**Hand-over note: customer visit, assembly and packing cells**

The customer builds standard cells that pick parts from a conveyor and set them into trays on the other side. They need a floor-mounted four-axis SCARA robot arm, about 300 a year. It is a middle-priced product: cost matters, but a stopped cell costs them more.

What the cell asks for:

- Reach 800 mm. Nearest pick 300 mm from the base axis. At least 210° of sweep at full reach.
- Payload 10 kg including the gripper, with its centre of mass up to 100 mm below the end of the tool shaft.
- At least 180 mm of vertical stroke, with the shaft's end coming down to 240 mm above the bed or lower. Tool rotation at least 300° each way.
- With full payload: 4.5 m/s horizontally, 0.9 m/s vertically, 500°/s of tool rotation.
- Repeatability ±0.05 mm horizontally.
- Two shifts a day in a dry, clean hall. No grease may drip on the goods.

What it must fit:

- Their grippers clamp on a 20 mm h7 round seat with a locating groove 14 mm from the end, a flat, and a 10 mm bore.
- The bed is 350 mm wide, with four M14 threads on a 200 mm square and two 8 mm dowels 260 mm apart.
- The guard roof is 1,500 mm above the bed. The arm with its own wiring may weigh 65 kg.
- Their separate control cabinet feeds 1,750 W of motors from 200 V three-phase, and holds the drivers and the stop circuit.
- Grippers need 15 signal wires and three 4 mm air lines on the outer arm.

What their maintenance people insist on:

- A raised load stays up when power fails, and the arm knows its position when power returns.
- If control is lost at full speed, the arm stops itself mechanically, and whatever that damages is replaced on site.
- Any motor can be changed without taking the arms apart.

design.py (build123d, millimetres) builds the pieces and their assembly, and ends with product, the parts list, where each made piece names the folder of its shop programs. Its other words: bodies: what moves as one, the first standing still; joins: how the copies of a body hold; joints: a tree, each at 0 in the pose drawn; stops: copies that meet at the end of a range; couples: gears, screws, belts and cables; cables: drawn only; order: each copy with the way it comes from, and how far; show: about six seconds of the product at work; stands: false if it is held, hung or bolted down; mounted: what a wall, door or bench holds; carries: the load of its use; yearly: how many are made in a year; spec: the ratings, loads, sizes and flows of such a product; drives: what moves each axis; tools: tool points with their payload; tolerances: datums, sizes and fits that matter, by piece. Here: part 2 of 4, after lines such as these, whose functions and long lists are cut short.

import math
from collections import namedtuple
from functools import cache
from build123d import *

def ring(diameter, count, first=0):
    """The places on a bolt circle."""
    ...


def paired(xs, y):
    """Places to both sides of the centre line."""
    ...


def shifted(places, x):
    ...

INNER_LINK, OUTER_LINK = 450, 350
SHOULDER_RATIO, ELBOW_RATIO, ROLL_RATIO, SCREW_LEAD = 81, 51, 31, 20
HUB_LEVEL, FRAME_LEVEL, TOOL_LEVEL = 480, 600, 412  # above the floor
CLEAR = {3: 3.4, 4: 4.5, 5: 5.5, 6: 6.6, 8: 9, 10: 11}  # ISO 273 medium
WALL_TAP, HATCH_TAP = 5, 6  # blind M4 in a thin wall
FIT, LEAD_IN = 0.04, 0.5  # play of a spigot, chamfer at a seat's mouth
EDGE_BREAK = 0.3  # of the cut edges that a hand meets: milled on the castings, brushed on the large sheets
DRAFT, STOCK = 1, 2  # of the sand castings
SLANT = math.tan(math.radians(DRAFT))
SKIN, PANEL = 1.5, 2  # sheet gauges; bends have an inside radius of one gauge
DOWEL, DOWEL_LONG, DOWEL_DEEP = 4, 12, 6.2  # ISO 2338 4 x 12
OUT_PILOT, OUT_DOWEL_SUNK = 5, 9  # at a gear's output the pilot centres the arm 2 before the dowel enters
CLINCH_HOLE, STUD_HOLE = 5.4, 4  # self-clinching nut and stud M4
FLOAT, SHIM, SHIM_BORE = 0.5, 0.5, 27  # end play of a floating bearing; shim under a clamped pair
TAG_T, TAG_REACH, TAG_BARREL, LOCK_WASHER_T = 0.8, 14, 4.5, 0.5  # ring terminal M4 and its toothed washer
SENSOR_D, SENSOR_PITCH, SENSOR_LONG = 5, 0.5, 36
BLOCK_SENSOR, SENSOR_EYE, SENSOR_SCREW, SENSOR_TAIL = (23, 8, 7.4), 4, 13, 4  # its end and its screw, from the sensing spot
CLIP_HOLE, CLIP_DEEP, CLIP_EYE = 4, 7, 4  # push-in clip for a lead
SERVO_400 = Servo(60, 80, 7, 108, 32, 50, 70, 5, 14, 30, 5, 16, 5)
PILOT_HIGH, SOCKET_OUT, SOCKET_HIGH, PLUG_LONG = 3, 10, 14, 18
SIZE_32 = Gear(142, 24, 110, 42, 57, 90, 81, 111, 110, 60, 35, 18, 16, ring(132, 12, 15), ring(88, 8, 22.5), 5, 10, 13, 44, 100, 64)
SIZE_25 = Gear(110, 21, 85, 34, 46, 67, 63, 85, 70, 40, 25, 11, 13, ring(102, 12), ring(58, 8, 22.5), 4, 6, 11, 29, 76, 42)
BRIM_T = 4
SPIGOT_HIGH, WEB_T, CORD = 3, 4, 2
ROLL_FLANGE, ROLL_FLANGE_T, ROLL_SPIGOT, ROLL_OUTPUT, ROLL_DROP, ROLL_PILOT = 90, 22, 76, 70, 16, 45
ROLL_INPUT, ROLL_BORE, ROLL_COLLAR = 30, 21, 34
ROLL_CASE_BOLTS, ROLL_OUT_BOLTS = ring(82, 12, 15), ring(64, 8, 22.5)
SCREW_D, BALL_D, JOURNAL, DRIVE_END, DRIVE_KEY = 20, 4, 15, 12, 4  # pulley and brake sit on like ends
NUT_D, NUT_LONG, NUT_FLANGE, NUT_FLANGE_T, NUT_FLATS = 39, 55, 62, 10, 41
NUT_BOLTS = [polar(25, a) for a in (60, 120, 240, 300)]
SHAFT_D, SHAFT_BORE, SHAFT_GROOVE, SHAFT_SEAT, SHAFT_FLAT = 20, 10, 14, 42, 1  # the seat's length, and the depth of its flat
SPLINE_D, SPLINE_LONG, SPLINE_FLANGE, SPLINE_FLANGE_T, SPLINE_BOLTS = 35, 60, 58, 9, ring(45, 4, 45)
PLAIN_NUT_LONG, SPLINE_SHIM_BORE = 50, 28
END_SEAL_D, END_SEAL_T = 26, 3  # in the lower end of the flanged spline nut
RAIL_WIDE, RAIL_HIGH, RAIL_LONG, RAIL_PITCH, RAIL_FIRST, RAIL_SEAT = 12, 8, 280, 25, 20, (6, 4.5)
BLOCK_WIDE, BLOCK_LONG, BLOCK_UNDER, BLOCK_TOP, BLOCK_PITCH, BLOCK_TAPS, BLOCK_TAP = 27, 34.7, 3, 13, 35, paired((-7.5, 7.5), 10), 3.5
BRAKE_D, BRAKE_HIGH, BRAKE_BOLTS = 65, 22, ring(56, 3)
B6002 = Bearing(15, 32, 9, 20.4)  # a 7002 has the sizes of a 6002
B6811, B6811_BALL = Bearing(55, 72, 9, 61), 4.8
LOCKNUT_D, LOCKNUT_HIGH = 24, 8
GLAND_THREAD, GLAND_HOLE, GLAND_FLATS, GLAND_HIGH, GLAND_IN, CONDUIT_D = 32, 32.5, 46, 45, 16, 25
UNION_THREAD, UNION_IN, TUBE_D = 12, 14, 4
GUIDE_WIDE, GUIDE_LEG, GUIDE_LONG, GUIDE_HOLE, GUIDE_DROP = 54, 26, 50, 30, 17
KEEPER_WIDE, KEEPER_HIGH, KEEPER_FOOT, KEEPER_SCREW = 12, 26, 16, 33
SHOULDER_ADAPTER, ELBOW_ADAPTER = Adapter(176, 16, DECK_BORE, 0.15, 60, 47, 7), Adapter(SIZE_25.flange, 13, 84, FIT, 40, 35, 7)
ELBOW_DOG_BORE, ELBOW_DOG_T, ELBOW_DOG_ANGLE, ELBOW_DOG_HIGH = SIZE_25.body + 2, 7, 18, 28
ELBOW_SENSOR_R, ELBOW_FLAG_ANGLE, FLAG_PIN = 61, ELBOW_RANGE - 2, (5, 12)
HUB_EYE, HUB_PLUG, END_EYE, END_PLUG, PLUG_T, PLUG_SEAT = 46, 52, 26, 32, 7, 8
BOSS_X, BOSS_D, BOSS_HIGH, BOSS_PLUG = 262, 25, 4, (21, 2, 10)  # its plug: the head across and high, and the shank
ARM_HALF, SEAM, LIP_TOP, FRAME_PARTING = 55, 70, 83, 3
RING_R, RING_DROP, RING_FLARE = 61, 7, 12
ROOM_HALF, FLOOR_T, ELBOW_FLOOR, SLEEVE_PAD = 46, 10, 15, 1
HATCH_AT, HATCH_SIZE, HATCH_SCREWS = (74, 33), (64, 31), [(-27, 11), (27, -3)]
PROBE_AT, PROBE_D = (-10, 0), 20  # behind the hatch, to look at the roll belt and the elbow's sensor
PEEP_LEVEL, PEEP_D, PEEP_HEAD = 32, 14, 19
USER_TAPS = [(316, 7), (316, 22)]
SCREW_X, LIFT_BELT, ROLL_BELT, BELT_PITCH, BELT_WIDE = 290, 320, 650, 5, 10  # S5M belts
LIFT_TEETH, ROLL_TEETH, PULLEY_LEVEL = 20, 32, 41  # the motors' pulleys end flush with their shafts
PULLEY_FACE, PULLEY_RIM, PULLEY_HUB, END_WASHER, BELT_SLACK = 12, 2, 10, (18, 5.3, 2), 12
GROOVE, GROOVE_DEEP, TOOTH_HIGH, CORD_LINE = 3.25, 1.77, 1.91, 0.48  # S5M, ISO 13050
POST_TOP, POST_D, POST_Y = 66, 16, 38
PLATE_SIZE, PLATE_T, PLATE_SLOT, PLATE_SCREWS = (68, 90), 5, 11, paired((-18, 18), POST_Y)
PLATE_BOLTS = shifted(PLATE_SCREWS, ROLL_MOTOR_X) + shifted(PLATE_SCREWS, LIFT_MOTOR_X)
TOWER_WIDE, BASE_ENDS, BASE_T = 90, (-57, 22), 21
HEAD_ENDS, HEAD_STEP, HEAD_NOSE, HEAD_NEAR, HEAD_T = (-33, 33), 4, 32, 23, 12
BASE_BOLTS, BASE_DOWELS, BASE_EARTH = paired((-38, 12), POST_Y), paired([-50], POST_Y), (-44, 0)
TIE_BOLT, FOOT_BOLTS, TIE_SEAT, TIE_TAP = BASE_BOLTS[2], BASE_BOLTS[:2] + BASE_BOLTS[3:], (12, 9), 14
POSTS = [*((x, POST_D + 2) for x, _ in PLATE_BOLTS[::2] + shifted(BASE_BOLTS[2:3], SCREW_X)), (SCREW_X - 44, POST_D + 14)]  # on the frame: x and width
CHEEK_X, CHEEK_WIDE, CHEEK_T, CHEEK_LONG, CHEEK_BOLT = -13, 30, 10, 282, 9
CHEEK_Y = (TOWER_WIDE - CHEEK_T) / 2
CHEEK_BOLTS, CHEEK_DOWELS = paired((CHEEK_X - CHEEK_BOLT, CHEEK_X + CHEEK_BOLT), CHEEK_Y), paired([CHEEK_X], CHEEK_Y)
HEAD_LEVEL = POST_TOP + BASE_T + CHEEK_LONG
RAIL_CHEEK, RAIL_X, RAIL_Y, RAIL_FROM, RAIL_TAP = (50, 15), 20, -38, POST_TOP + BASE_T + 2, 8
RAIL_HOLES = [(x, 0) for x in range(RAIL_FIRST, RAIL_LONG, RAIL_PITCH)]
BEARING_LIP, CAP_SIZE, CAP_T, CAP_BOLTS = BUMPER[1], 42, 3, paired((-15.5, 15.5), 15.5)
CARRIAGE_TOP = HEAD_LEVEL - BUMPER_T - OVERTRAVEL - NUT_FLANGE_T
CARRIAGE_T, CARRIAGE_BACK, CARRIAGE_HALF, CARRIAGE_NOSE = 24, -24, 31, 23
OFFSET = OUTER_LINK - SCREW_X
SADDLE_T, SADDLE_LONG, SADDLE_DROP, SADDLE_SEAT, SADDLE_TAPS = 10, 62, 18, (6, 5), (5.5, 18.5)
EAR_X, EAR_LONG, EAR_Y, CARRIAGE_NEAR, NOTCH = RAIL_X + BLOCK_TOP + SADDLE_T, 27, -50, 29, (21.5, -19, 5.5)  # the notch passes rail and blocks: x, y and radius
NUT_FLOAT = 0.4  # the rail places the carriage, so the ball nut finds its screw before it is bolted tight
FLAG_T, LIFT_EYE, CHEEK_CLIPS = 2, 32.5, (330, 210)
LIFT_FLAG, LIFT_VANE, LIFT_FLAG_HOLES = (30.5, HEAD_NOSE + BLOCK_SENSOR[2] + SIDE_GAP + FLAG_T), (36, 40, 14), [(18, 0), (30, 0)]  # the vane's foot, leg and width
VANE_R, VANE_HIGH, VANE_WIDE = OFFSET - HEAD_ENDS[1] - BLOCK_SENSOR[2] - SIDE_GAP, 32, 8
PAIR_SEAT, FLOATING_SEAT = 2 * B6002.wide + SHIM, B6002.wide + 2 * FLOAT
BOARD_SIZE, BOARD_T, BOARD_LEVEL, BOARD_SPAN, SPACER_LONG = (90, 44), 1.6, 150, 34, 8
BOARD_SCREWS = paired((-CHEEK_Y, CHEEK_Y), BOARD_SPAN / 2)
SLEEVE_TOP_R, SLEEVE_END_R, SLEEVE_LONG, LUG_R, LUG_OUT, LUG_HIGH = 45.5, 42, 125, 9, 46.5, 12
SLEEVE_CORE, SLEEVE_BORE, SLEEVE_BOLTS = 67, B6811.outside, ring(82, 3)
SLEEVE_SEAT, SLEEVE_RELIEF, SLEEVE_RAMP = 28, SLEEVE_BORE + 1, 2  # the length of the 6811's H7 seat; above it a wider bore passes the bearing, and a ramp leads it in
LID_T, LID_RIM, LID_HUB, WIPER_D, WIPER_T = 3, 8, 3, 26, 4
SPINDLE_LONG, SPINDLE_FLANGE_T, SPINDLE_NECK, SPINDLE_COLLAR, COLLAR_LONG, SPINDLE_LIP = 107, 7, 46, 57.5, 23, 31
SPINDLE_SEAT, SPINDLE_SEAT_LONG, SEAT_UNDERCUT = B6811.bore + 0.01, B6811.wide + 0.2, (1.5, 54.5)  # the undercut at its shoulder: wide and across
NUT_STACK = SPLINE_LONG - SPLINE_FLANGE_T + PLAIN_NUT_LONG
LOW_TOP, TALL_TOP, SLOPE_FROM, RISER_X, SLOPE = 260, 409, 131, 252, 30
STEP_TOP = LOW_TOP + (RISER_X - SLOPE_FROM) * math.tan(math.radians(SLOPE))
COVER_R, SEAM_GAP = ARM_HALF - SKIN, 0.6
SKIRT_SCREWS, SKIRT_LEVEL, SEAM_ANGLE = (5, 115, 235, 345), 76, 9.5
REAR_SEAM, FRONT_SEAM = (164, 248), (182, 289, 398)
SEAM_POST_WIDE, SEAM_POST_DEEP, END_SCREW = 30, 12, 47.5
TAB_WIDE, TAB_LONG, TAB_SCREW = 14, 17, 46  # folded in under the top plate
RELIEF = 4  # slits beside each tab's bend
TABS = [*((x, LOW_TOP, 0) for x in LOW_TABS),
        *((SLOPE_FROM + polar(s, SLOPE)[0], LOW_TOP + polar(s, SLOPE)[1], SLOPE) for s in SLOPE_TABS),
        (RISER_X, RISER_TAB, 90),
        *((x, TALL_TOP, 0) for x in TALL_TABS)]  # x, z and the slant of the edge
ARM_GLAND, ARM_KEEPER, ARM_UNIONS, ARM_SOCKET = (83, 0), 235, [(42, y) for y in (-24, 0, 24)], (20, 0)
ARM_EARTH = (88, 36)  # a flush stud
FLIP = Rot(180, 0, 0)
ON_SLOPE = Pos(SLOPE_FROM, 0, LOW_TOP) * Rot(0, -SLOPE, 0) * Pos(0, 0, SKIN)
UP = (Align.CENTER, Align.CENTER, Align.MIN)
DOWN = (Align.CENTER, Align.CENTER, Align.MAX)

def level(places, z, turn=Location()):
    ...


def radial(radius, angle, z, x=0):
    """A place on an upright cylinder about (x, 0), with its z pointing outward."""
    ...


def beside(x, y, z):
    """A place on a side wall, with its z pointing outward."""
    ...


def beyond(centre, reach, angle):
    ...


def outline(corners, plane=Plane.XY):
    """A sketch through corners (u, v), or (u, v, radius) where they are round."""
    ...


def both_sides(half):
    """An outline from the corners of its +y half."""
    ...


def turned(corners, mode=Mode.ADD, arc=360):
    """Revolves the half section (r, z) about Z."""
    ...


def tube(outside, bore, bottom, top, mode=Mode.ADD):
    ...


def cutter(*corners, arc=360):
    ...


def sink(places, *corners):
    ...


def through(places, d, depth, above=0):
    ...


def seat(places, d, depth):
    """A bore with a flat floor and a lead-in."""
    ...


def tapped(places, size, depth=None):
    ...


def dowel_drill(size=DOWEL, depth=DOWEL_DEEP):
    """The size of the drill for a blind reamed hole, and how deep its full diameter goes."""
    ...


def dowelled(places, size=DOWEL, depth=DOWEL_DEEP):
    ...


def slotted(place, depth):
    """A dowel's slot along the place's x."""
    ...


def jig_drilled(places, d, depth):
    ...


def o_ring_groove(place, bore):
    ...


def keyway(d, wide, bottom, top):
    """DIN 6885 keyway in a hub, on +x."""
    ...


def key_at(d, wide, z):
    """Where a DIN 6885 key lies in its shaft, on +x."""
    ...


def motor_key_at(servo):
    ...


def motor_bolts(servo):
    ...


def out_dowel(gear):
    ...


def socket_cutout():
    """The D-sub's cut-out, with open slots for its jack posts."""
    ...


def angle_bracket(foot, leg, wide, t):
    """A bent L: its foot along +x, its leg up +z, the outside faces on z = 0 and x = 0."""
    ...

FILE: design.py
def make_elbow_dog():
    """A ring under all twelve of the gear's screws, which grip it with 12 kN and then bear in shear, and a finger on +x."""
    with BuildPart() as dog:
        with BuildSketch(Plane.XZ.rotated((0, 0, -ELBOW_DOG_ANGLE))):
            with Locations((ELBOW_DOG_BORE / 2, 0)):
                Rectangle((SIZE_25.flange - ELBOW_DOG_BORE) / 2, ELBOW_DOG_HIGH, align=(Align.MIN, Align.MIN))
        revolve(axis=Axis.Z, revolution_arc=2 * ELBOW_DOG_ANGLE)
        tube(SIZE_25.flange, ELBOW_DOG_BORE, 0, ELBOW_DOG_T)
        through(level(SIZE_25.case_bolts, ELBOW_DOG_HIGH), CLEAR[SIZE_25.case_screw], ELBOW_DOG_HIGH)
    return dog.part


# ================================================================ outer arm
def stadium(half, z):
    with BuildSketch(Plane.XY.offset(z)) as plan:
        with Locations((OUTER_LINK / 2, 0)):
            SlotCenterToCenter(OUTER_LINK, 2 * half)
    return plan.sketch


def flank(z):
    """Half the frame's width at that height."""
    return ARM_HALF + (SEAM - z) * SLANT


def on_flank(x, z):
    """A place on the frame's near side, which leans by its draft."""
    return Pos(x, -flank(z), z) * Rot(90 - DRAFT, 0, 0)


@cache
def frame_casting():
    """As cast, open side up, with stock on the faces that are machined."""
    top, low = LIP_TOP + STOCK, -RING_DROP - STOCK
    posts = POST_TOP + STOCK
    with BuildSketch(Plane.XY.offset(FLOOR_T)) as floor:
        add(stadium(ROOM_HALF, 0))
        for x, wide in POSTS:
            with Locations(*paired([x], POST_Y + POST_D / 2)):
                RectangleRounded(wide, 2 * POST_D + 2, POST_D / 2, mode=Mode.SUBTRACT)
        fillet([v for v in floor.vertices() if abs(v.Y) > ROOM_HALF - 0.1 and 1 < v.X < OUTER_LINK - 1], 4)
    with BuildPart() as room:
        extrude(floor.sketch, amount=posts - FLOOR_T, taper=-DRAFT)
        fillet(room.edges().group_by(Axis.Z)[0], 3)
        extrude(stadium(ROOM_HALF + (posts - FLOOR_T) * SLANT + 0.1, posts), amount=top + 1 - posts, taper=-DRAFT)
        for x, r, z in ((0, RING_R + 6, ELBOW_FLOOR), (OUTER_LINK, ROOM_HALF + 6, FLOOR_T + STOCK)):
            sink([Pos(x, 0, 0)], (0, 0), (r + 2 * z, 0), (r, z), (0, z))
    with BuildPart() as casting:
        extrude(stadium(flank(FRAME_PARTING), FRAME_PARTING), amount=top - FRAME_PARTING, taper=DRAFT)
        extrude(stadium(flank(FRAME_PARTING), FRAME_PARTING), amount=-FRAME_PARTING, taper=DRAFT)
        fillet(casting.edges().group_by(Axis.Z)[0], 2.5)
        turned([(0, low), (RING_R - 0.3, low), (RING_R, FRAME_PARTING), (RING_R - 0.2, FRAME_PARTING + 4, 3), (ARM_HALF, RING_FLARE + 1), (0, RING_FLARE + 1)])
        with Locations((ELBOW_SENSOR_R, 0, low)):
            Cone(7, 7.5, 10, align=UP)
        with Locations((OUTER_LINK, 0, -SLEEVE_PAD - STOCK)):
            Cone(SLEEVE_TOP_R + 0.5, SLEEVE_TOP_R + 1, 4, align=UP)
        add(room.part, mode=Mode.SUBTRACT)
        for x, d in ((0, ELBOW_ADAPTER.spigot), (OUTER_LINK, ROLL_SPIGOT)):
            r = d / 2 - STOCK
            sink([Pos(x, 0, 0)], (0, low), (r, low), (r - 0.5, FRAME_PARTING), (r, ELBOW_FLOOR + 1), (0, ELBOW_FLOOR + 1))
    return casting.part


def skirt_screws(side, radius):
    """Where a cover half is screwed to the frame's lip."""
    return [*(beside(x, side * radius, SKIRT_LEVEL) for x in SKIRT_SCREWS),
            radial(radius, 180 - side * SEAM_ANGLE, SKIRT_LEVEL), radial(radius, side * SEAM_ANGLE, SKIRT_LEVEL, OUTER_LINK)]


def seam_screws(side, radius):
    """Where a cover half is screwed to the seam posts."""
    return [*(radial(radius, 180 - side * SEAM_ANGLE, z) for z in REAR_SEAM), *(radial(radius, side * SEAM_ANGLE, z, OUTER_LINK) for z in FRONT_SEAM)]


ON_HATCH = on_flank(*HATCH_AT)
SENSOR_SEAT, FRAME_CLIP = 14, beside(52, COVER_R, SKIRT_LEVEL)


def make_outer_frame():
    tool, wall = Pos(OUTER_LINK, 0, 0), flank(0) - ROOM_HALF + 1
    with BuildPart() as frame:
        add(frame_casting())
        split(bisect_by=Plane.XY.offset(-RING_DROP), keep=Keep.TOP)
        split(bisect_by=Plane.XY.offset(LIP_TOP), keep=Keep.BOTTOM)
        with BuildSketch(Plane.XY.offset(SEAM)):
            add(stadium(ARM_HALF + 5, 0))
            add(stadium(COVER_R, 0), mode=Mode.SUBTRACT)
        extrude(amount=LIP_TOP - SEAM, mode=Mode.SUBTRACT)
        extrude(stadium(ROOM_HALF + 0.5, POST_TOP), amount=LIP_TOP - POST_TOP, mode=Mode.SUBTRACT)
        # Elbow: register and bolt circle for the adapter, and the origin sensor's thread
        seat([Pos(0, 0, -RING_DROP) * FLIP], ELBOW_ADAPTER.spigot, RING_DROP + ELBOW_FLOOR + 1)
        tapped(level(SIZE_25.case_bolts, -RING_DROP, FLIP), SIZE_25.case_screw)
        through([Pos(ELBOW_SENSOR_R, 0, SENSOR_SEAT)], 12, 0, above=3)
        through([Pos(ELBOW_SENSOR_R, 0, SENSOR_SEAT)], SENSOR_D, SENSOR_SEAT + RING_DROP)
        # Tool end: one register for the roll gear above and the sleeve below
        through([tool * Pos(0, 0, -SLEEVE_PAD)], 2 * ARM_HALF, 5)
        through([tool * Pos(0, 0, FLOOR_T)], ROLL_FLANGE + 1, 0, above=6)
        seat([tool * Pos(0, 0, FLOOR_T), tool * Pos(0, 0, -SLEEVE_PAD) * FLIP], ROLL_SPIGOT, FLOOR_T)
        through(level(shifted(ROLL_CASE_BOLTS, OUTER_LINK), FLOOR_T), CLEAR[3], FLOOR_T + SLEEVE_PAD)
        # Posts for the motor plates and the lift tower
        tapped(level(PLATE_BOLTS, POST_TOP), 5)
        tapped(level(shifted(FOOT_BOLTS, SCREW_X), POST_TOP), 6)
        through(level(shifted([TIE_BOLT], SCREW_X), 0, FLIP), CLEAR[6], POST_TOP)
        through(level(shifted([TIE_BOLT], SCREW_X), 0, FLIP), *TIE_SEAT)
        dowelled(level(shifted(BASE_DOWELS, SCREW_X), POST_TOP))
        # Side walls
        through(skirt_screws(-1, COVER_R) + skirt_screws(1, COVER_R), 4, COVER_R - ROOM_HALF, above=1)
        through([FRAME_CLIP], CLIP_HOLE, COVER_R - ROOM_HALF, above=1)
        through([on_flank(0, PEEP_LEVEL)], PEEP_D, wall + 1, above=1)
        through([ON_HATCH * Pos(*PROBE_AT)], PROBE_D, wall, above=1)
        tapped([ON_HATCH * p for p in level(HATCH_SCREWS, 0)], 4, HATCH_TAP)
        tapped([on_flank(x, z) for x, z in USER_TAPS], 4, WALL_TAP)
    return frame.part


def make_belt_hatch():
    with BuildPart() as hatch:
        with BuildSketch():
            RectangleRounded(*HATCH_SIZE, 2)
            with Locations(*HATCH_SCREWS):
                Circle(CLEAR[4] / 2, mode=Mode.SUBTRACT)
        extrude(amount=SKIN)
    return hatch.part


def make_motor_plate():
    with BuildPart() as plate:
        with BuildSketch():
            RectangleRounded(*PLATE_SIZE, 3)
            Circle(SERVO_400.pilot / 2 + 0.2, mode=Mode.SUBTRACT)
            with Locations(*motor_bolts(SERVO_400)):
                Circle(SERVO_400.screw / 2, mode=Mode.SUBTRACT)
            with Locations(*PLATE_SCREWS):
                SlotOverall(PLATE_SLOT, CLEAR[5], mode=Mode.SUBTRACT)
        extrude(amount=PLATE_T)
    return plate.part


def foot_plan():
    return both_sides([(x, TOWER_WIDE / 2, 3) for x in BASE_ENDS])


def head_plan():
    """Cut back at the front: for a driver to go down to the foot's screw on the far side, and for the guide blocks on the near side."""
    far, near = ([(HEAD_ENDS[0], side * TOWER_WIDE / 2, 3), (HEAD_STEP, side * TOWER_WIDE / 2, 3), (HEAD_STEP, side * nose, 9), (HEAD_ENDS[1], side * nose, 3)]
                 for side, nose in ((1, HEAD_NOSE), (-1, HEAD_NEAR)))
    return outline(near + far[::-1])


def bearing_pocket(at, depth, t):
    """For 6002 and 7002 bearings, with a lip under the outer rings."""
    seat([at], B6002.outside, depth)
    through([at], BEARING_LIP, t)


FOOT_SLOT = Pos(*BASE_DOWELS[1]) * Rot(0, 0, 90) * FLIP  # the near dowel places the foot, the far one clocks it


def make_tower_foot():
    with BuildPart() as foot:
        extrude(foot_plan(), amount=BASE_T)
        bearing_pocket(Pos(0, 0, BASE_T), PAIR_SEAT, BASE_T)
        tapped(level(CAP_BOLTS + [BASE_EARTH], BASE_T), 4)
        through(level(BASE_BOLTS, BASE_T), CLEAR[6], BASE_T)
        through(level(CHEEK_BOLTS, BASE_T), CLEAR[5], BASE_T)
        dowelled(level(CHEEK_DOWELS, BASE_T) + level(BASE_DOWELS[:1], 0, FLIP))
        slotted(FOOT_SLOT, DOWEL_DEEP)
    return foot.part


# The block sensors on the head's nose, each with its z on the sensing spot and its lead toward +x: the lift's on the far side, the roll's in front
HEAD_SENSORS = [Location(Plane((LIFT_EYE, HEAD_NOSE, HEAD_T / 2), x_dir=(-1, 0, 0), z_dir=(0, 1, 0))), Location(Plane((HEAD_ENDS[1], 0, HEAD_T / 2), x_dir=(0, -1, 0), z_dir=(1, 0, 0)))]
SENSOR_TAPS = [at * Pos(SENSOR_SCREW, 0, 0) for at in HEAD_SENSORS]


def make_tower_head():
    with BuildPart() as head:
        extrude(head_plan(), amount=HEAD_T)
        bearing_pocket(Pos(0, 0, HEAD_T), FLOATING_SEAT, HEAD_T)
        through(level(BRAKE_BOLTS, HEAD_T), 4, HEAD_T)
        tapped(SENSOR_TAPS, 3)
        through(level(CHEEK_BOLTS, HEAD_T), CLEAR[5], HEAD_T)
        dowelled(level(CHEEK_DOWELS, 0, FLIP))
    return head.part


CHEEK_ENDS = (Pos(0, 0, CHEEK_LONG), FLIP)
CHEEK_TAPS = [Pos(-CHEEK_WIDE / 2, 0, BOARD_LEVEL - POST_TOP - BASE_T + h * BOARD_SPAN / 2) * Rot(0, -90, 0) for h in (-1, 1)]
CLIP_SEATS = [radial(CHEEK_WIDE / 2, 0, z - POST_TOP - BASE_T) for z in CHEEK_CLIPS]
CHEEK_THREADS = [end * Pos(x, 0, 0) for end in CHEEK_ENDS for x in (-CHEEK_BOLT, CHEEK_BOLT)]


def cheek_holes(clips):
    tapped(CHEEK_THREADS, 5)
    jig_drilled(CHEEK_ENDS, DOWEL, dowel_drill()[1])
    tapped(CHEEK_TAPS, 3)
    jig_drilled(clips, CLIP_HOLE, CLIP_DEEP)


def make_tower_cheek():
    with BuildPart() as cheek:
        Box(CHEEK_WIDE, CHEEK_T, CHEEK_LONG, align=UP)
        cheek_holes(CLIP_SEATS)
    return cheek.part


# In the rail cheek's own frame, whose origin is its lower dowel: the rail, with its x up and its z forward; the inner face; the tie bolt; the clips, on the rear edge
ON_RAIL = Location(Plane((RAIL_X - CHEEK_X, RAIL_Y + CHEEK_Y, RAIL_FROM - POST_TOP - BASE_T), x_dir=(0, 0, 1), z_dir=(1, 0, 0)))
RAIL_CHEEK_INSIDE = RAIL_Y + CHEEK_Y + RAIL_WIDE / 2
TIE_THREAD, REAR_CLIP_SEATS = Pos(TIE_BOLT[0] - CHEEK_X, TIE_BOLT[1] + CHEEK_Y) * FLIP, [Rot(0, 0, 180) * at for at in CLIP_SEATS]


def make_rail_cheek():
    with BuildPart() as cheek:
        with Locations((-CHEEK_WIDE / 2, RAIL_CHEEK_INSIDE)):
            Box(*RAIL_CHEEK, CHEEK_LONG, align=(Align.MIN, Align.MAX, Align.MIN))
        with Locations(ON_RAIL):
            Box(3 * CHEEK_LONG, RAIL_WIDE, RAIL_HIGH, align=UP, mode=Mode.SUBTRACT)
        cheek_holes(REAR_CLIP_SEATS)
        tapped([TIE_THREAD], 6, TIE_TAP)
        tapped([ON_RAIL * p for p in level(RAIL_HOLES, 0)], 3, RAIL_TAP)
    return cheek.part


BLOCKS = [(side * BLOCK_PITCH / 2, 0) for side in (1, -1)]
SADDLE_HOLES, SADDLE_BOLTS = [at for x, _ in BLOCKS for at in shifted(BLOCK_TAPS, x)], [(SADDLE_DROP - z, 0) for z in SADDLE_TAPS]


def saddle_plan():
    with BuildSketch() as plan:
        RectangleRounded(SADDLE_LONG, BLOCK_WIDE, 2)
    return plan.sketch


def make_saddle():
    """It lies on the guide blocks with z = 0."""
    with BuildPart() as saddle:
        extrude(saddle_plan(), amount=SADDLE_T)
        through(level(SADDLE_HOLES, SADDLE_T), CLEAR[3], SADDLE_T)
        through(level(SADDLE_HOLES, SADDLE_T), *SADDLE_SEAT)
        through(level(SADDLE_BOLTS, SADDLE_T), 5, SADDLE_T)
    return saddle.part


def carriage_plan():
    (x, y, r), front, nose = NOTCH, EAR_X + EAR_LONG, OFFSET + CARRIAGE_NOSE
    near = [(CARRIAGE_BACK, -CARRIAGE_NEAR, 6), (x, -CARRIAGE_NEAR, 3), (x, y, r), (EAR_X, y, r), (EAR_X, EAR_Y, 1), (front, EAR_Y, 3), (front, -CARRIAGE_NOSE - 1, r), (nose, 2 - CARRIAGE_NOSE, 6)]
    return outline(near + [(nose, CARRIAGE_NOSE - 2, 6), (OFFSET - CARRIAGE_NOSE, CARRIAGE_HALF, 10), (CARRIAGE_BACK, CARRIAGE_HALF, 6)])


EAR_BOLTS = [Pos(EAR_X + EAR_LONG, RAIL_Y, -z) * Rot(0, 90, 0) for z in SADDLE_TAPS]
LIFT_FLAG_BOLTS = [(LIFT_FLAG[0], LIFT_FLAG[1] - x) for x, _ in LIFT_FLAG_HOLES]


def make_carriage():
    with BuildPart() as carriage:
        extrude(carriage_plan(), amount=-CARRIAGE_T)
        seat([Location()], NUT_D + NUT_FLOAT, CARRIAGE_T)
        tapped(level(NUT_BOLTS, 0), 5)
        bearing_pocket(Pos(OFFSET, 0, 0), PAIR_SEAT, CARRIAGE_T)
        tapped(level(shifted(CAP_BOLTS, OFFSET), 0), 4)
        tapped(level(LIFT_FLAG_BOLTS, 0), 4)
        through(EAR_BOLTS, CLEAR[5], EAR_LONG)
    return carriage.part


def make_bearing_cap():
    with BuildPart() as cap:
        with BuildSketch():
            RectangleRounded(CAP_SIZE, CAP_SIZE, 5)
            Circle(BEARING_LIP / 2, mode=Mode.SUBTRACT)
            with Locations(*CAP_BOLTS):
                Circle(CLEAR[4] / 2, mode=Mode.SUBTRACT)
        extrude(amount=CAP_T)
    return cap.part


def make_lift_flag():
    with BuildPart() as flag:
        angle_bracket(*LIFT_VANE, FLAG_T)
        through(level(LIFT_FLAG_HOLES, FLAG_T), CLEAR[4], FLAG_T)
    return flag.part


FLAG_BORE, FLAG_TONGUE, TONGUE_R = JOURNAL + 0.3, 4, 6.2  # the tongue of a DIN 5406 MB2 washer
VANE_FOOT = VANE_R - FLAG_BORE / 2 - 1


def flag_washer():
    with BuildSketch() as washer:
        with Locations((VANE_R, 0)):
            Circle(LOCKNUT_D / 2)
            Circle(FLAG_BORE / 2, mode=Mode.SUBTRACT)
        with Locations((VANE_R + TONGUE_R, 0)):
            Rectangle(FLAG_TONGUE, FLAG_TONGUE - 0.1, align=(Align.MIN, Align.CENTER))
    return washer.sketch


def make_roll_flag():
    """A tab washer between the shaft's locknuts, with a vane bent up at x = 0."""
    with BuildPart() as flag:
        angle_bracket(VANE_FOOT, VANE_HIGH, VANE_WIDE, FLAG_T)
        extrude(flag_washer(), amount=FLAG_T)
    return flag.part


def make_junction_board():
    with BuildPart() as board:
        with BuildSketch():
            Rectangle(*BOARD_SIZE)
            with Locations(*BOARD_SCREWS):
                Circle(1.6, mode=Mode.SUBTRACT)
        extrude(amount=BOARD_T)
    return board.part


def sleeve_casting(stock):
    """The outside, parted through its axis, with three lugs for the cap's screws."""
    bottom = -SLEEVE_LONG - stock
    with BuildPart() as casting:
        turned([(0, SPIGOT_HIGH + stock), (SLEEVE_TOP_R, SPIGOT_HIGH + stock), (SLEEVE_TOP_R, 0), (SLEEVE_END_R, -SLEEVE_LONG), (SLEEVE_END_R, bottom), (0, bottom)])
        with Locations(*level(ring(2 * (LUG_OUT - LUG_R), 3), 0)):
            add(cutter((0, bottom), (LUG_R, bottom), (LUG_R, LUG_HIGH + LUG_R - SLEEVE_LONG, LUG_R - 1), (0, LUG_HIGH + LUG_R - SLEEVE_LONG)))
    return casting.part


def sleeve_relief():
    """The bore from the spigot's end down to the bearing's seat."""
    top = SLEEVE_SEAT - SLEEVE_LONG
    return [(SLEEVE_RELIEF / 2, SPIGOT_HIGH), (SLEEVE_RELIEF / 2, top + SLEEVE_RAMP), (SLEEVE_BORE / 2, top)]


def make_sleeve():
    c, spigot = LEAD_IN, (ROLL_SPIGOT - FIT) / 2
    with BuildPart() as sleeve:
        add(sleeve_casting(STOCK))
        split(bisect_by=Plane.XY.offset(-SLEEVE_LONG), keep=Keep.TOP)
        turned([(0, 10), (SLEEVE_TOP_R + 1, 10), (SLEEVE_TOP_R + 1, 0), (spigot, 0), (spigot, SPIGOT_HIGH - c), (spigot - c, SPIGOT_HIGH), (0, SPIGOT_HIGH)], Mode.SUBTRACT)
        seat([Pos(0, 0, -SLEEVE_LONG) * FLIP], SLEEVE_BORE, SLEEVE_SEAT)
        turned([(0, SPIGOT_HIGH), *sleeve_relief(), (0, SLEEVE_SEAT - SLEEVE_LONG)], Mode.SUBTRACT)
        tapped(level(ROLL_CASE_BOLTS, 0), 3)
        tapped(level(SLEEVE_BOLTS, -SLEEVE_LONG, FLIP), 3)
    return sleeve.part


def lid_section():
    """The sleeve cap's rim, which centres it in the sleeve's bore, and its hollow with the wiper's seat."""
    c, rim = LEAD_IN, (SLEEVE_BORE - FIT) / 2
    outside = [(rim - c, LID_RIM), (rim, LID_RIM - c), (rim, 0), (LUG_OUT + 1, 0), (LUG_OUT + 1, -LID_T)]
    bore = [(rim - 3, LID_RIM), (rim - 3, LID_HUB), (WIPER_D / 2 + c, LID_HUB), (WIPER_D / 2, LID_HUB - c), (WIPER_D / 2, LID_HUB - WIPER_T),
            (SHAFT_D / 2 + 0.5, LID_HUB - WIPER_T), (SHAFT_D / 2 + 0.5, -LID_T)]
    return outside, bore


def lid_outline():
    with BuildSketch(Plane.XY.offset(-LID_T)) as plan:
        Circle(SLEEVE_END_R)
        with PolarLocations(LUG_OUT - LUG_R, 3):
            Circle(LUG_R)
        fillet([v for v in plan.vertices() if math.hypot(v.X, v.Y) < SLEEVE_END_R + 0.1 and abs(v.Y) > 1], 6)
    return plan.sketch

def make_sleeve_cap():
    outside, bore = lid_section()
    with BuildPart() as cap:
        turned(outside + bore[::-1])
        extrude(lid_outline(), amount=LID_T + LID_RIM, mode=Mode.INTERSECT)
        through(level(SLEEVE_BOLTS, 0), CLEAR[3], LID_T)
    return cap.part


def spindle_section():
    c, end, neck, collar = LEAD_IN, -SPINDLE_LONG, SPINDLE_NECK / 2, SPINDLE_COLLAR / 2
    shoulder, lip, journal, step = end + COLLAR_LONG, end + NUT_STACK + SHIM, SPINDLE_SEAT / 2, end + SPINDLE_SEAT_LONG
    outside = [(ROLL_OUTPUT / 2 - c, 0), (ROLL_OUTPUT / 2, -c), (ROLL_OUTPUT / 2, -SPINDLE_FLANGE_T), (neck, -SPINDLE_FLANGE_T), (neck, shoulder + 15), (collar, shoulder),
               (collar, step), (journal, step), (journal, end + c), (journal - c, end)]
    bore = [(ROLL_PILOT / 2 + c, 0), (ROLL_PILOT / 2, -c), (ROLL_PILOT / 2, -2.2), (SPINDLE_LIP / 2, -2.2), (SPINDLE_LIP / 2, lip), (SPLINE_D / 2, lip), (SPLINE_D / 2, end + c), (SPLINE_D / 2 + c, end)]
    return outside, bore


def make_spindle():
    """Both spline nuts lie in one bore, where the flanged one clamps the plain one against the lip."""
    outside, bore = spindle_section()
    (wide, across), step = SEAT_UNDERCUT, SPINDLE_SEAT_LONG - SPINDLE_LONG
    with BuildPart() as spindle:
        turned(outside + bore[::-1])
        tube(SPINDLE_COLLAR, across, step - wide, step, Mode.SUBTRACT)
        through(level(ROLL_OUT_BOLTS, 0), CLEAR[3], SPINDLE_FLANGE_T)
        tapped(level(SPLINE_BOLTS, -SPINDLE_LONG, FLIP), 5)
    return spindle.part


# ================================================================ cover
def rim_of(faces):
    """The edges that these faces don't share."""
    edges = [edge for face in faces for edge in face.edges()]
    return [edge for edge in edges if edges.count(edge) == 1]


def tab_at(x, z, slant):
    return Pos(x, 0, z) * Rot(0, -slant, 0)


def tab_screws(side, z):
    return [tab_at(*tab) * Pos(0, side * TAB_SCREW, z) for tab in TABS]


@cache
def make_near_cover():
    back, front = -ARM_HALF - 1, OUTER_LINK + ARM_HALF + 1
    with BuildPart() as tab:
        corners = [(-ARM_HALF, -RELIEF), (-COVER_R, -RELIEF), (-COVER_R, -SKIN, SKIN), (TAB_LONG - ARM_HALF, -SKIN), (TAB_LONG - ARM_HALF, 0), (-ARM_HALF, 0, 2 * SKIN)]
        extrude(outline(corners, Plane.YZ), amount=TAB_WIDE / 2, both=True)
    with BuildPart() as cover:
        with BuildSketch(Plane.XY.offset(SEAM)):
            add(stadium(ARM_HALF, 0))
            add(stadium(COVER_R, 0), mode=Mode.SUBTRACT)
            split(bisect_by=Plane.XZ.offset(SEAM_GAP / 2), keep=Keep.TOP)
        extrude(amount=TALL_TOP - SEAM)
        side = [(back, SEAM), (front, SEAM), (front, TALL_TOP), (RISER_X, TALL_TOP, 2), (RISER_X, STEP_TOP), (SLOPE_FROM, LOW_TOP), (back, LOW_TOP)]
        extrude(outline(side, Plane.XZ), amount=ARM_HALF + 1, both=True, mode=Mode.INTERSECT)
        with Locations(*(tab_at(*t) for t in TABS)):
            Box(TAB_WIDE + 2 * SKIN, 3 * ARM_HALF, 2 * RELIEF, mode=Mode.SUBTRACT)
            add(tab.part)
        for half in (ARM_HALF, COVER_R):  # the edges of both skins are broken, out along the tabs
            skin = [face for face in cover.faces() if math.isclose(face.radius or -face.center().Y, half)]
            chamfer([edge for edge in rim_of(skin) if not math.isclose(edge.length, TAB_WIDE)], EDGE_BREAK)
        through(tab_screws(-1, 0), CLINCH_HOLE, SKIN)
        through(skirt_screws(-1, COVER_R) + seam_screws(-1, COVER_R), CLEAR[4], 1, above=SKIN + 1)
    return cover.part


def make_far_cover():
    with BuildPart() as cover:
        add(make_near_cover())
        mirror(about=Plane.XZ, mode=Mode.REPLACE)
    return cover.part


END_SCREWS = [Pos(-END_SCREW, 0, LOW_TOP + SKIN), Pos(OUTER_LINK + END_SCREW, 0, TALL_TOP + SKIN)]


def slope_holes():
    return [([ARM_GLAND], GLAND_HOLE), (ARM_UNIONS, UNION_THREAD + 0.3), ([beyond(ARM_GLAND, KEEPER_SCREW, ARM_KEEPER)], CLEAR[4]), ([ARM_EARTH], STUD_HOLE)]


def make_top_plate():
    t, back, front = SKIN, -ARM_HALF - 1, OUTER_LINK + ARM_HALF + 1
    mitre = lambda angle: t * math.tan(math.radians(angle / 2))
    under = [(back, LOW_TOP), (SLOPE_FROM, LOW_TOP, 2 * t), (RISER_X, STEP_TOP, 2 * t), (RISER_X, TALL_TOP, t), (front, TALL_TOP)]
    over = [(back, LOW_TOP + t), (SLOPE_FROM - mitre(SLOPE), LOW_TOP + t, t), (RISER_X - t, STEP_TOP + mitre(90 - SLOPE), t), (RISER_X - t, TALL_TOP + t, 2 * t), (front, TALL_TOP + t)]
    with BuildPart() as plate:
        extrude(outline(under + over[::-1], Plane.XZ), amount=ARM_HALF + 1, both=True)
        extrude(stadium(ARM_HALF, SEAM), amount=TALL_TOP, mode=Mode.INTERSECT)
        cut = [face for face in plate.faces() if math.isclose(face.radius or abs(face.center().Y), ARM_HALF)]
        chamfer(rim_of(cut), EDGE_BREAK)
        through(tab_screws(-1, t) + tab_screws(1, t) + END_SCREWS, CLEAR[4], t)
        for places, d in slope_holes():
            through([ON_SLOPE * p for p in level(places, 0)], d, t)
        extrude(ON_SLOPE * Pos(*ARM_SOCKET) * socket_cutout(), amount=-t, mode=Mode.SUBTRACT)
    return plate.part


def post_screws(levels):
    return [radial(COVER_R, side * SEAM_ANGLE, z - LIP_TOP) for z in levels for side in (-1, 1)]


def make_seam_post(top, levels):
    """Backs the seam of the cover halves; its round face is on +x."""
    with BuildPart() as post:
        with BuildSketch():
            Circle(COVER_R)
            with Locations((COVER_R, 0)):
                Rectangle(2 * SEAM_POST_DEEP, SEAM_POST_WIDE, mode=Mode.INTERSECT)
        extrude(amount=top - LIP_TOP)
        through(post_screws(levels), 4, SEAM_POST_DEEP + 1, above=1)
        tapped([Pos(END_SCREW, 0, top - LIP_TOP)], 4)
    return post.part


def make_rear_post():
    return make_seam_post(LOW_TOP, REAR_SEAM)


def make_front_post():
    return make_seam_post(TALL_TOP, FRONT_SEAM)


# ================================================================ bought parts
def hexagon(flats, bottom, top, mode=Mode.ADD):
    with BuildSketch(Plane.XY.offset(bottom)) as plan:
        RegularPolygon(flats / 2, 6, major_radius=False)
    return extrude(plan.sketch, amount=top - bottom, mode=mode)


CAP_HEADS = {3: (5.5, 2.5), 4: (7, 3), 5: (8.5, 4), 6: (10, 5), 8: (13, 6), 10: (16, 8)}  # ISO 4762: head, key
BUTTON_HEADS = {3: (5.7, 2), 4: (7.6, 2.5), 5: (9.5, 3)}  # ISO 7380: head, key


@cache
def make_cap_screw(d, long):
    head, key = CAP_HEADS[d]
    with BuildPart() as screw:
        turned([(0, -long), (0.4 * d, -long), (d / 2, 0.1 * d - long), (d / 2, 0), (head / 2, 0), (head / 2, 0.9 * d), (head / 2 - 0.09 * d, d), (0, d)])
        hexagon(key, 0.45 * d, d, Mode.SUBTRACT)
    return screw.part


@cache
def make_button_screw(d, long):
    (head, key), high = BUTTON_HEADS[d], 0.55 * d
    with BuildPart() as screw:
        with BuildSketch(Plane.XZ):
            with BuildLine():
                Polyline((0.2 * head, high), (0, high), (0, -long), (0.4 * d, -long), (d / 2, 0.1 * d - long), (d / 2, 0), (head / 2, 0), (head / 2, 0.15 * high))
                RadiusArc((head / 2, 0.15 * high), (0.2 * head, high), -0.6 * head)
            make_face()
        revolve(axis=Axis.Z)
        hexagon(key, 0.4 * high, high, Mode.SUBTRACT)
    return screw.part


@cache
def make_set_screw(d, long):
    with BuildPart() as screw:
        turned([(0, -long), (0.4 * d, -long), (d / 2, 0.1 * d - long), (d / 2, 0), (0, 0)])
        hexagon(d / 2, -0.39 * long, 0, Mode.SUBTRACT)
    return screw.part


def make_boss_plug():
    head, high, long = BOSS_PLUG
    with BuildPart() as plug:
        turned([(0, -long), (3.2, -long), (4, 0.8 - long), (4, 0), (head / 2, 0), (head / 2, high, 0.8), (0, high)])
        with Locations(Pos(0, 0, high) * Rot(0, 0, 100)):
            Box(head, 1.6, high / 2, align=DOWN, mode=Mode.SUBTRACT)
    return plug.part


def make_jack_post():
    """The tool's plug screws into its 4-40 UNC thread."""
    with BuildPart() as post:
        hexagon(5, 0, 5)
        turned([(0, -8), (1.2, -8), (1.5, -7.7), (1.5, 0), (0, 0)])
        through([Pos(0, 0, 5)], 2.85, 4)
    return post.part


def make_end_cap(d):
    """Rubber-covered; its closed side is on z = PLUG_T."""
    rim = d / 2 + 0.1  # ISO 6194 press allowance
    with BuildPart() as cap:
        turned([(rim - 1.5, 0), (rim - 0.4, 0), (rim, 1), (rim, PLUG_T), (0, PLUG_T), (0, PLUG_T - 1.5), (rim - 1.5, PLUG_T - 1.5)])
    return cap.part


def make_lead_clip():
    """Its stem points down, and the lead runs along x."""
    with BuildPart() as clip:
        Box(6, 8, 2 * CLIP_EYE - 1, align=UP)
        through([radial(3, 0, CLIP_EYE)], 2.6, 6)
        with Locations((0, 0, CLIP_EYE)):
            Box(6, 1.6, CLIP_EYE, align=UP, mode=Mode.SUBTRACT)
        turned([(0, 0), (CLIP_HOLE / 2 + 0.04, 0), (CLIP_HOLE / 2 + 0.04, 2 - CLIP_DEEP), (CLIP_HOLE / 2 - 0.5, 1.5 - CLIP_DEEP), (0, 1.5 - CLIP_DEEP)])
    return clip.part


def make_clinch_stud():
    with BuildPart() as stud:
        turned([(0, 0), (STUD_HOLE / 2, 0), (STUD_HOLE / 2, 9.5), (STUD_HOLE / 2 - 0.45, 10), (0, 10)])
    return stud.part


def make_ring_terminal():
    """Lies on z = 0, with its barrel along +x."""
    with BuildPart() as terminal:
        with BuildSketch():
            Circle(4)
            Rectangle(TAG_REACH / 2 + 1, 3, align=(Align.MIN, Align.CENTER))
            Circle(2.15, mode=Mode.SUBTRACT)
        extrude(amount=TAG_T)
        with Locations(radial(TAG_REACH, 0, TAG_BARREL / 2 + 0.1)):
            Cylinder(TAG_BARREL / 2, TAG_REACH / 2, align=DOWN)
            Cylinder(1.55, 3, align=DOWN, mode=Mode.SUBTRACT)
    return terminal.part


def make_grommet():
    groove, lip, bore = GUIDE_HOLE / 2, GUIDE_HOLE / 2 + 3, GUIDE_HOLE / 2 - 3
    with BuildPart() as grommet:
        turned([(bore, -2, 1.5), (lip, -2, 1), (lip, 0), (groove, 0), (groove, PANEL), (lip, PANEL), (lip, PANEL + 2, 1), (bore, PANEL + 2, 1.5)])
    return grommet.part


@cache
def make_nut(d, flats, high):
    with BuildPart() as nut:
        hexagon(flats, 0, high)
        turned([(d / 2, 0), (flats / 2, 0), (flats * 0.6, flats * 0.06), (flats * 0.6, high - flats * 0.06), (flats / 2, high), (d / 2, high)], Mode.INTERSECT)
    return nut.part


@cache
def make_ring(outside, bore, high):
    with BuildPart() as part:
        tube(outside, bore, 0, high)
    return part.part


def make_pin(d, long):
    r = d / 2
    with BuildPart() as pin:
        turned([(0, 0), (r - 0.4, 0), (r, 0.4), (r, long - 0.4), (r - 0.4, long), (0, long)])
    return pin.part


def make_clinch_nut():
    with BuildPart() as nut:
        turned([(2, -0.9), (CLINCH_HOLE / 2, -0.9), (CLINCH_HOLE / 2, 0), (3.95, 0), (3.95, 2), (2, 2)])
    return nut.part


@cache
def make_key(wide, long):
    with BuildPart() as key:
        with BuildSketch():
            SlotOverall(long, wide)
        extrude(amount=wide)
    return key.part


def keyseat(at, wide, long):
    with Locations(at):
        add(make_key(wide, long), mode=Mode.SUBTRACT)


def make_o_ring(bore):
    with BuildPart() as o_ring:
        Torus((bore + CORD) / 2, CORD / 2)
    return o_ring.part


def make_lip_seal(shaft, outside, high):
    r, rim = shaft / 2, outside / 2 + 0.1  # ISO 6194 press allowance
    with BuildPart() as seal:
        turned([(r + 0.5, 0), (rim, 0), (rim, high), (rim - 0.8, high), (rim - 0.8, 1), (r + 1.5, 1), (r + 1.2, high - 0.5), (r - 0.25, high - 1), (r - 0.25, high - 1.5)])
    return seal.part


def make_inner_ring(bearing):
    return make_ring(bearing.split, bearing.bore, bearing.wide)


def make_outer_ring(bearing):
    """With its balls and shields."""
    inner, outer, wide = bearing.split / 2 + 0.05, bearing.outside / 2, bearing.wide
    land = outer - 0.27 * (outer - bearing.bore / 2)
    with BuildPart() as part:
        turned([(inner, 0.3), (land, 0.3), (land, 0), (outer, 0), (outer, wide), (land, wide), (land, wide - 0.3), (inner, wide - 0.3)])
    return part.part


def ball_row(mode, play=0):
    with Locations((0, 0, B6811.wide / 2)):
        Torus((B6811.bore + B6811.outside) / 4, B6811_BALL / 2 + play, mode=mode)


def make_spindle_bearing_inner():
    with BuildPart() as inner:
        add(make_inner_ring(B6811))
        ball_row(Mode.SUBTRACT, FIT)
    return inner.part


def make_spindle_bearing_outer():
    """It floats in the sleeve, and its balls keep it on the inner ring."""
    with BuildPart() as outer:
        add(make_outer_ring(B6811))
        ball_row(Mode.ADD)
    return outer.part


def socket_at(servo, encoder):
    """The mouth of a motor's socket, which looks to the rear: power on +y, encoder on -y."""
    z = -servo.body - servo.encoder + 8 if encoder else 10 - servo.body
    return Pos(0, (-1 if encoder else 1) * (servo.square + SOCKET_OUT) / 2, z) * FLIP


def plug_tongue(encoder, mode, more=0):
    """A power plug is flat and an encoder's is round, each with a key; neither enters the other's socket."""
    with BuildSketch() as section:
        if encoder:
            Circle(3.6 + more)
            with Locations((-0.6, 0)):
                Rectangle(7, 8, mode=Mode.INTERSECT)
        else:
            add(outline([(-5 - more, -3), (5 + more, -3), (5 + more, 1), (3, 3), (-5 - more, 3)]))
    extrude(section.sketch, amount=8, dir=(0, 0, -1), mode=mode)


@cache
def socket_block(encoder):
    with BuildPart() as block:
        Box(14, SOCKET_OUT, SOCKET_HIGH, align=DOWN)
        plug_tongue(encoder, Mode.SUBTRACT)
    return block.part


def make_motor_plug():
    with BuildPart() as plug:
        Box(13, SOCKET_OUT - 1, PLUG_LONG, align=UP)
        plug_tongue(False, Mode.ADD, 0.02)
    return plug.part


def make_encoder_plug():
    with BuildPart() as plug:
        Cylinder((SOCKET_OUT - 1) / 2, PLUG_LONG, align=UP)
        plug_tongue(True, Mode.ADD, 0.02)
    return plug.part


def rotor_section(servo, gap=0):
    """Magnet drum between two bearing journals, and the tail that carries the encoder's disc."""
    drum, journal = servo.square / 4 + 5 * gap, servo.shaft / 2 + 1 + gap
    return [(servo.shaft / 2 + gap, -2 + gap), (journal, -2 + gap), (journal, -18 + gap), (drum, -18 + gap), (drum, 20 - servo.body - gap),
            (servo.shaft / 2 + gap, 20 - servo.body - gap), (servo.shaft / 2 + gap, -servo.body)]


@cache
def make_motor(servo):
    """Housing, stator and bearings; its face is on z = 0 and the shaft points up."""
    with BuildPart() as motor:
        with BuildSketch():
            Rectangle(servo.square, servo.square)
            Circle(servo.corners / 2, mode=Mode.INTERSECT)
        extrude(amount=-servo.body)
        with BuildSketch(Plane.XY.offset(-servo.flange)):
            with PolarLocations(servo.bolts / 2 + 10, 4, 45):
                SlotCenterToCenter(20, 2 * servo.screw + 1)
        extrude(amount=-servo.body, mode=Mode.SUBTRACT)
        through(level(motor_bolts(servo), 0), CLEAR[servo.screw], servo.flange)
        tube(servo.pilot - FIT, 0, 0, PILOT_HIGH)
        turned([(0, PILOT_HIGH), (servo.shaft / 2 + 0.05, PILOT_HIGH), *rotor_section(servo, 0.05), (0, -servo.body)], Mode.SUBTRACT)
        with Locations(socket_at(servo, False)):
            add(socket_block(False))
    return motor.part


@cache
def make_rotor(servo):
    r, disc = servo.shaft / 2, -servo.body - 10
    with BuildPart() as rotor:
        turned([(0, servo.reach), (r - LEAD_IN, servo.reach), (r, servo.reach - LEAD_IN), *rotor_section(servo), (4, -servo.body), (4, disc), (18, disc), (18, disc - 2), (0, disc - 2)])
        keyseat(motor_key_at(servo), servo.key, servo.key_long)
        through([Pos(0, 0, servo.reach)], servo.end_screw, 14)
    return rotor.part


@cache
def make_encoder(servo):
    r, end = servo.square / 2 - 2, -servo.body - servo.encoder
    with BuildPart() as encoder:
        turned([(r - 3, -servo.body), (r, -servo.body), (r, end, 4), (0, end), (0, end + 12), (r - 3, end + 12)])
        with Locations(socket_at(servo, True)):
            add(socket_block(True))
            with Locations((0, -SOCKET_OUT / 2 - 2, 0)):
                Box(14, 4, SOCKET_HIGH, align=DOWN)
    return encoder.part


def race(r, bottom, top):
    """The vee in which crossed rollers run."""
    middle = (bottom + top) / 2
    return [(r, bottom), (r, middle - 4), (r + 4, middle), (r, middle + 4), (r, top)]


def make_flexspline(gear):
    """Of a hat-type strain wave unit, on the mounting face of its brim; the output looks up."""
    r, spigot = gear.teeth / 2, (gear.spigot - FIT) / 2
    with BuildPart() as hat:
        turned([(r - 0.8, -SPIGOT_HIGH), (spigot - LEAD_IN, -SPIGOT_HIGH), (spigot, LEAD_IN - SPIGOT_HIGH), (spigot, 0), (gear.flange / 2, 0), (gear.flange / 2, BRIM_T), (r, BRIM_T),
                (r, gear.ring - 1), (r - 0.8, gear.ring - 1)])
        through(level(gear.case_bolts, BRIM_T), CLEAR[gear.case_screw], BRIM_T)
        o_ring_groove(FLIP, gear.case_seal)
    return hat.part


def make_bearing_outer(gear):
    r = gear.flange / 2
    with BuildPart() as outer:
        turned([*race(gear.race / 2 + 0.05, BRIM_T, gear.flange_t), (r - LEAD_IN, gear.flange_t), (r, gear.flange_t - LEAD_IN), (r, BRIM_T)])
        through(level(gear.case_bolts, gear.flange_t), CLEAR[gear.case_screw], gear.flange_t)
    return outer.part


def make_circular_spline(gear):
    """With the bearing's inner ring."""
    bore, low = gear.teeth / 2 + 0.2, BRIM_T + 0.5
    with BuildPart() as spline:
        turned([(bore + 2, low), *race(gear.race / 2, low, gear.flange_t - 0.5), (gear.body / 2 - 0.5, gear.flange_t - 0.5), (gear.body / 2, gear.flange_t), (gear.body / 2, gear.ring),
                (bore, gear.ring), (bore, gear.flange_t), (bore + 2, gear.flange_t)])
    return spline.part


def make_output_flange(gear):
    """The shoulder's looks up, and has the O-ring's groove."""
    r, bore, c = gear.output / 2, gear.pilot / 2, LEAD_IN
    with BuildPart() as output:
        turned([(bore, gear.ring), (r, gear.ring), (r, gear.length - c), (r - c, gear.length), (bore + c, gear.length), (bore, gear.length - c)])
        through(level(gear.out_bolts, gear.length), gear.out_screw, gear.out_depth)
        through(level([out_dowel(gear)], gear.length), DOWEL, OUT_DOWEL_SUNK)
        if gear is SIZE_32:
            o_ring_groove(Pos(0, 0, gear.length), gear.out_seal)
    return output.part


def make_wave_generator(gear, servo):
    """Its hub reaches back through the hat and the lip seal, for which it is ground and has a lead-in."""
    cam, hub, hole, web = gear.teeth / 2 - 0.9, gear.hub / 2, CLEAR[servo.end_screw] / 2, gear.web + WEB_T
    low, top = gear.flange_t + 1, gear.ring - 1
    with BuildPart() as generator:
        turned([(servo.shaft / 2, LEAD_IN - gear.hub_out), (servo.shaft / 2 + LEAD_IN, -gear.hub_out), (hub - 0.8, -gear.hub_out), (hub, 2 - gear.hub_out), (hub, low + 2), (cam - 10, low + 2),
                (cam - 10, low), (cam, low), (cam, top), (cam - 10, top), (cam - 10, top - 2), (hub - 4, top - 2), (hub - 4, web), (hole, web), (hole, gear.web), (servo.shaft / 2, gear.web)])
        keyway(servo.shaft, servo.key, -gear.hub_out, gear.web)
    return generator.part


def make_roll_flexspline():
    """Of the hat-type unit: the flexspline with the bearing's outer ring and the top cover, on its mounting face."""
    r, hole, top = ROLL_OUTPUT / 2 + 0.05, ROLL_COLLAR / 2 + 0.05, ROLL_FLANGE_T
    with BuildPart() as fixed:
        turned([(r + 0.5, -SPIGOT_HIGH), (r + 0.5, 0), *race(r, 0, 16)[:2], (r + 3, 8), *race(r, 0, 16)[3:], (r, 17), (25.2, 17), (25.2, -10), (24.6, -10), (24.6, 18), (hole, 18), (hole, top + 4), (25, top + 4), (25, top),
                (ROLL_FLANGE / 2, top), (ROLL_FLANGE / 2, 0), ((ROLL_SPIGOT - FIT) / 2, 0), ((ROLL_SPIGOT - FIT) / 2, -SPIGOT_HIGH)])
        through(level(ROLL_CASE_BOLTS, top), CLEAR[3], top)
    return fixed.part


def make_roll_circular_spline():
    r, hole, pilot = ROLL_OUTPUT / 2, ROLL_INPUT / 2 + 0.05, (ROLL_PILOT - FIT) / 2
    with BuildPart() as output:
        turned([(hole, -ROLL_DROP - 2), (pilot, -ROLL_DROP - 2), (pilot, -ROLL_DROP), (r, -ROLL_DROP), (r, 4), (r + 3, 8), (r, 12), (r, 16), (25.4, 16), (25.4, -11), (hole, -11)])
        through(level(ROLL_OUT_BOLTS, -ROLL_DROP, FLIP), 3, 7)
    return output.part


def make_roll_wave_generator():
    """The hollow input shaft, with a collar for its pulley."""
    r, collar, shoulder, top = ROLL_INPUT / 2, ROLL_COLLAR / 2, PULLEY_LEVEL - PULLEY_RIM - FLOOR_T, PULLEY_LEVEL + PULLEY_FACE + PULLEY_HUB - FLOOR_T
    with BuildPart() as generator:
        turned([(ROLL_BORE / 2, -ROLL_DROP - 1), (r, -ROLL_DROP - 1), (r, -10.9), (collar, -10.9), (collar, -9), (24.5, -9), (24.5, -1), (collar, -1), (collar, shoulder), (r, shoulder),
                (r, top - LEAD_IN), (r - LEAD_IN, top), (ROLL_BORE / 2, top)])
    return generator.part


def tip_radius(teeth):
    return teeth * BELT_PITCH / math.pi / 2 - CORD_LINE


def hub_from(size):
    return PULLEY_FACE + PULLEY_RIM * size.on_motor


def set_screws(size, radius):
    """Their places, that far from the pulley's axis."""
    return [radial(radius, angle, hub_from(size) + PULLEY_HUB / 2) for angle in size.screws]


def make_pulley(size):
    """Its teeth stand on z = 0, and its hub is on top. On a motor, the end washer lies within the lower flange."""
    r = tip_radius(size.teeth)
    flange, bottom, top = 2 * round(r + 3.5), -PULLEY_RIM, hub_from(size) + PULLEY_HUB * bool(size.hub)
    groove = both_sides([(r - GROOVE_DEEP, GROOVE / 2 - 0.4, 0.5), (r - 0.5, GROOVE / 2, 0.55), (r + 0.2, GROOVE / 2 + 0.6, 0.1)])
    with BuildPart() as pulley:
        with BuildSketch():
            Circle(r)
            with PolarLocations(0, size.teeth):
                add(groove, mode=Mode.SUBTRACT)
        extrude(amount=PULLEY_FACE)
        tube(flange, (END_WASHER[0] + 2) * size.on_motor, bottom, 0)
        if size.on_motor:
            tube(flange, 0, PULLEY_FACE, hub_from(size))
        if size.hub:
            tube(size.hub, 0, hub_from(size), top)
            through(set_screws(size, size.hub / 2), 4, size.hub / 2, above=1)
        tube(size.bore, 0, bottom, top, Mode.SUBTRACT)
        if size.key:
            keyway(size.bore, size.key, bottom, top)
    return pulley.part


SCREW_SHOULDER = POST_TOP + BASE_T
SCREW_COLLAR = SCREW_SHOULDER - 2 * B6002.wide
# An end washer clamps the pulley against the screw's neck; both belts slip out beneath it
SCREW_END, SCREW_NECK, SCREW_TOP = PULLEY_LEVEL - PULLEY_RIM + 0.5, PULLEY_LEVEL + PULLEY_FACE, HEAD_LEVEL + HEAD_T
TOP_BEARING, SCREW_TAP, DRIVE_KEY_LONG = SCREW_TOP - FLOAT - B6002.wide, 12, 10
DRIVE_KEYS = [key_at(DRIVE_END, DRIVE_KEY, z) for z in ((SCREW_END + SCREW_NECK) / 2, SCREW_TOP + 7)]


def make_ball_screw():
    """Its heights are the outer frame's."""
    r, journal, end, top, c = SCREW_D / 2, JOURNAL / 2, DRIVE_END / 2, TOP_BEARING, LEAD_IN
    with BuildPart() as turn:
        with BuildLine() as helix:
            Helix(SCREW_LEAD, SCREW_LEAD, r + 0.3)
        with BuildSketch(Plane.XZ):
            with Locations((r + 0.3, 0)):
                Circle(BALL_D / 2)
        sweep(path=helix.line, is_frenet=True)
    with BuildPart() as screw:
        turned([(0, SCREW_END), (end - c, SCREW_END), (end, SCREW_END + c), (end, SCREW_NECK), (journal - c, SCREW_NECK), (journal, SCREW_NECK + c), (journal, SCREW_SHOULDER), (r, SCREW_SHOULDER),
                (r, top), (journal, top), (journal, SCREW_TOP - c), (journal - c, SCREW_TOP), (end, SCREW_TOP), (end, SCREW_TOP + 14 - c), (end - c, SCREW_TOP + 14), (0, SCREW_TOP + 14)])
        for z in range(SCREW_SHOULDER + 7, int(top) - SCREW_LEAD, SCREW_LEAD):
            with Locations(Pos(0, 0, z) * Rot(0, 0, 90)):
                add(turn.part, mode=Mode.SUBTRACT)
        for at in DRIVE_KEYS:
            keyseat(at, DRIVE_KEY, DRIVE_KEY_LONG)
        through([Pos(0, 0, SCREW_END) * FLIP], 5, SCREW_TAP)
    return screw.part


def make_ball_nut():
    with BuildPart() as nut:
        with BuildSketch():
            Circle(NUT_FLANGE / 2)
            Rectangle(NUT_FLATS, NUT_FLANGE, mode=Mode.INTERSECT)
        extrude(amount=NUT_FLANGE_T)
        tube(NUT_D - FIT, 0, NUT_FLANGE_T - NUT_LONG, 0)
        through([Pos(0, 0, NUT_FLANGE_T)], SCREW_D + 0.1, NUT_LONG)
        through(level(NUT_BOLTS, NUT_FLANGE_T), CLEAR[5], NUT_FLANGE_T)
    return nut.part


SHAFT_SHOULDER = FRAME_LEVEL + CARRIAGE_TOP - 2 * B6002.wide - TOOL_LEVEL
SHAFT_THREAD = SHAFT_SHOULDER + 2 * B6002.wide
SHAFT_LONG = SHAFT_THREAD + 2 * LOCKNUT_HIGH + FLAG_T + 1
BALL_TRACKS = ring(SHAFT_D + 0.6, 2)


def make_spline_shaft():
    """The tool seat is 20 h7, with a groove that locates the tool's clamp and a flat that clocks it."""
    r, g = SHAFT_D / 2, SHAFT_GROOVE
    with BuildPart() as shaft:
        turned([(SHAFT_BORE / 2, 0), (r - 1, 0), (r, 1), (r, g - 1), (r - 0.6, g - 1), (r - 0.6, g + 1), (r, g + 1), (r, SHAFT_SHOULDER), (JOURNAL / 2, SHAFT_SHOULDER),
                (JOURNAL / 2, SHAFT_LONG - 1), (JOURNAL / 2 - 1, SHAFT_LONG), (SHAFT_BORE / 2, SHAFT_LONG)])
        through(level(BALL_TRACKS, SHAFT_SHOULDER), 3.2, SHAFT_SHOULDER - SHAFT_SEAT)
        with Locations((0, SHAFT_FLAT - r, 0)):
            Box(SHAFT_D, SHAFT_D, SHAFT_SEAT, align=(Align.CENTER, Align.MAX, Align.MIN), mode=Mode.SUBTRACT)
        with Locations((TONGUE_R - 0.2, 0, SHAFT_THREAD + 4)):
            Box(FLAG_TONGUE, FLAG_TONGUE + 0.1, SHAFT_LONG, align=(Align.MIN, Align.CENTER, Align.MIN), mode=Mode.SUBTRACT)
    return shaft.part


def spline_barrel(bottom, top):
    r, bore = (SPLINE_D - FIT) / 2, SHAFT_D / 2 + 0.05
    turned([(bore, bottom), (r, bottom), (r, top - LEAD_IN), (r - LEAD_IN, top), (bore, top)])
    with Locations(*level(BALL_TRACKS, bottom)):
        Cylinder(1.55, top - bottom, align=UP)


def make_spline_nut():
    """On the face of its flange."""
    with BuildPart() as nut:
        tube(SPLINE_FLANGE, SHAFT_D + 0.1, -SPLINE_FLANGE_T, 0)
        spline_barrel(-SPLINE_FLANGE_T, SPLINE_LONG - SPLINE_FLANGE_T)
        through(level(SPLINE_BOLTS, 0), CLEAR[5], SPLINE_FLANGE_T)
        through(level(SPLINE_BOLTS, -SPLINE_FLANGE_T, FLIP), 9.5, 5)
        through([Pos(0, 0, -SPLINE_FLANGE_T) * FLIP], END_SEAL_D, END_SEAL_T)
    return nut.part


def make_spline_end_seal():
    """Its two noses fill the shaft's ball grooves."""
    with BuildPart() as seal:
        with BuildSketch():
            Circle(END_SEAL_D / 2 + 0.1)
            Circle(SHAFT_D / 2 - 0.05, mode=Mode.SUBTRACT)
            with Locations(*BALL_TRACKS):
                Circle(1.65)
        extrude(amount=END_SEAL_T)
    return seal.part


def make_plain_spline_nut():
    with BuildPart() as nut:
        spline_barrel(0, PLAIN_NUT_LONG)
    return nut.part
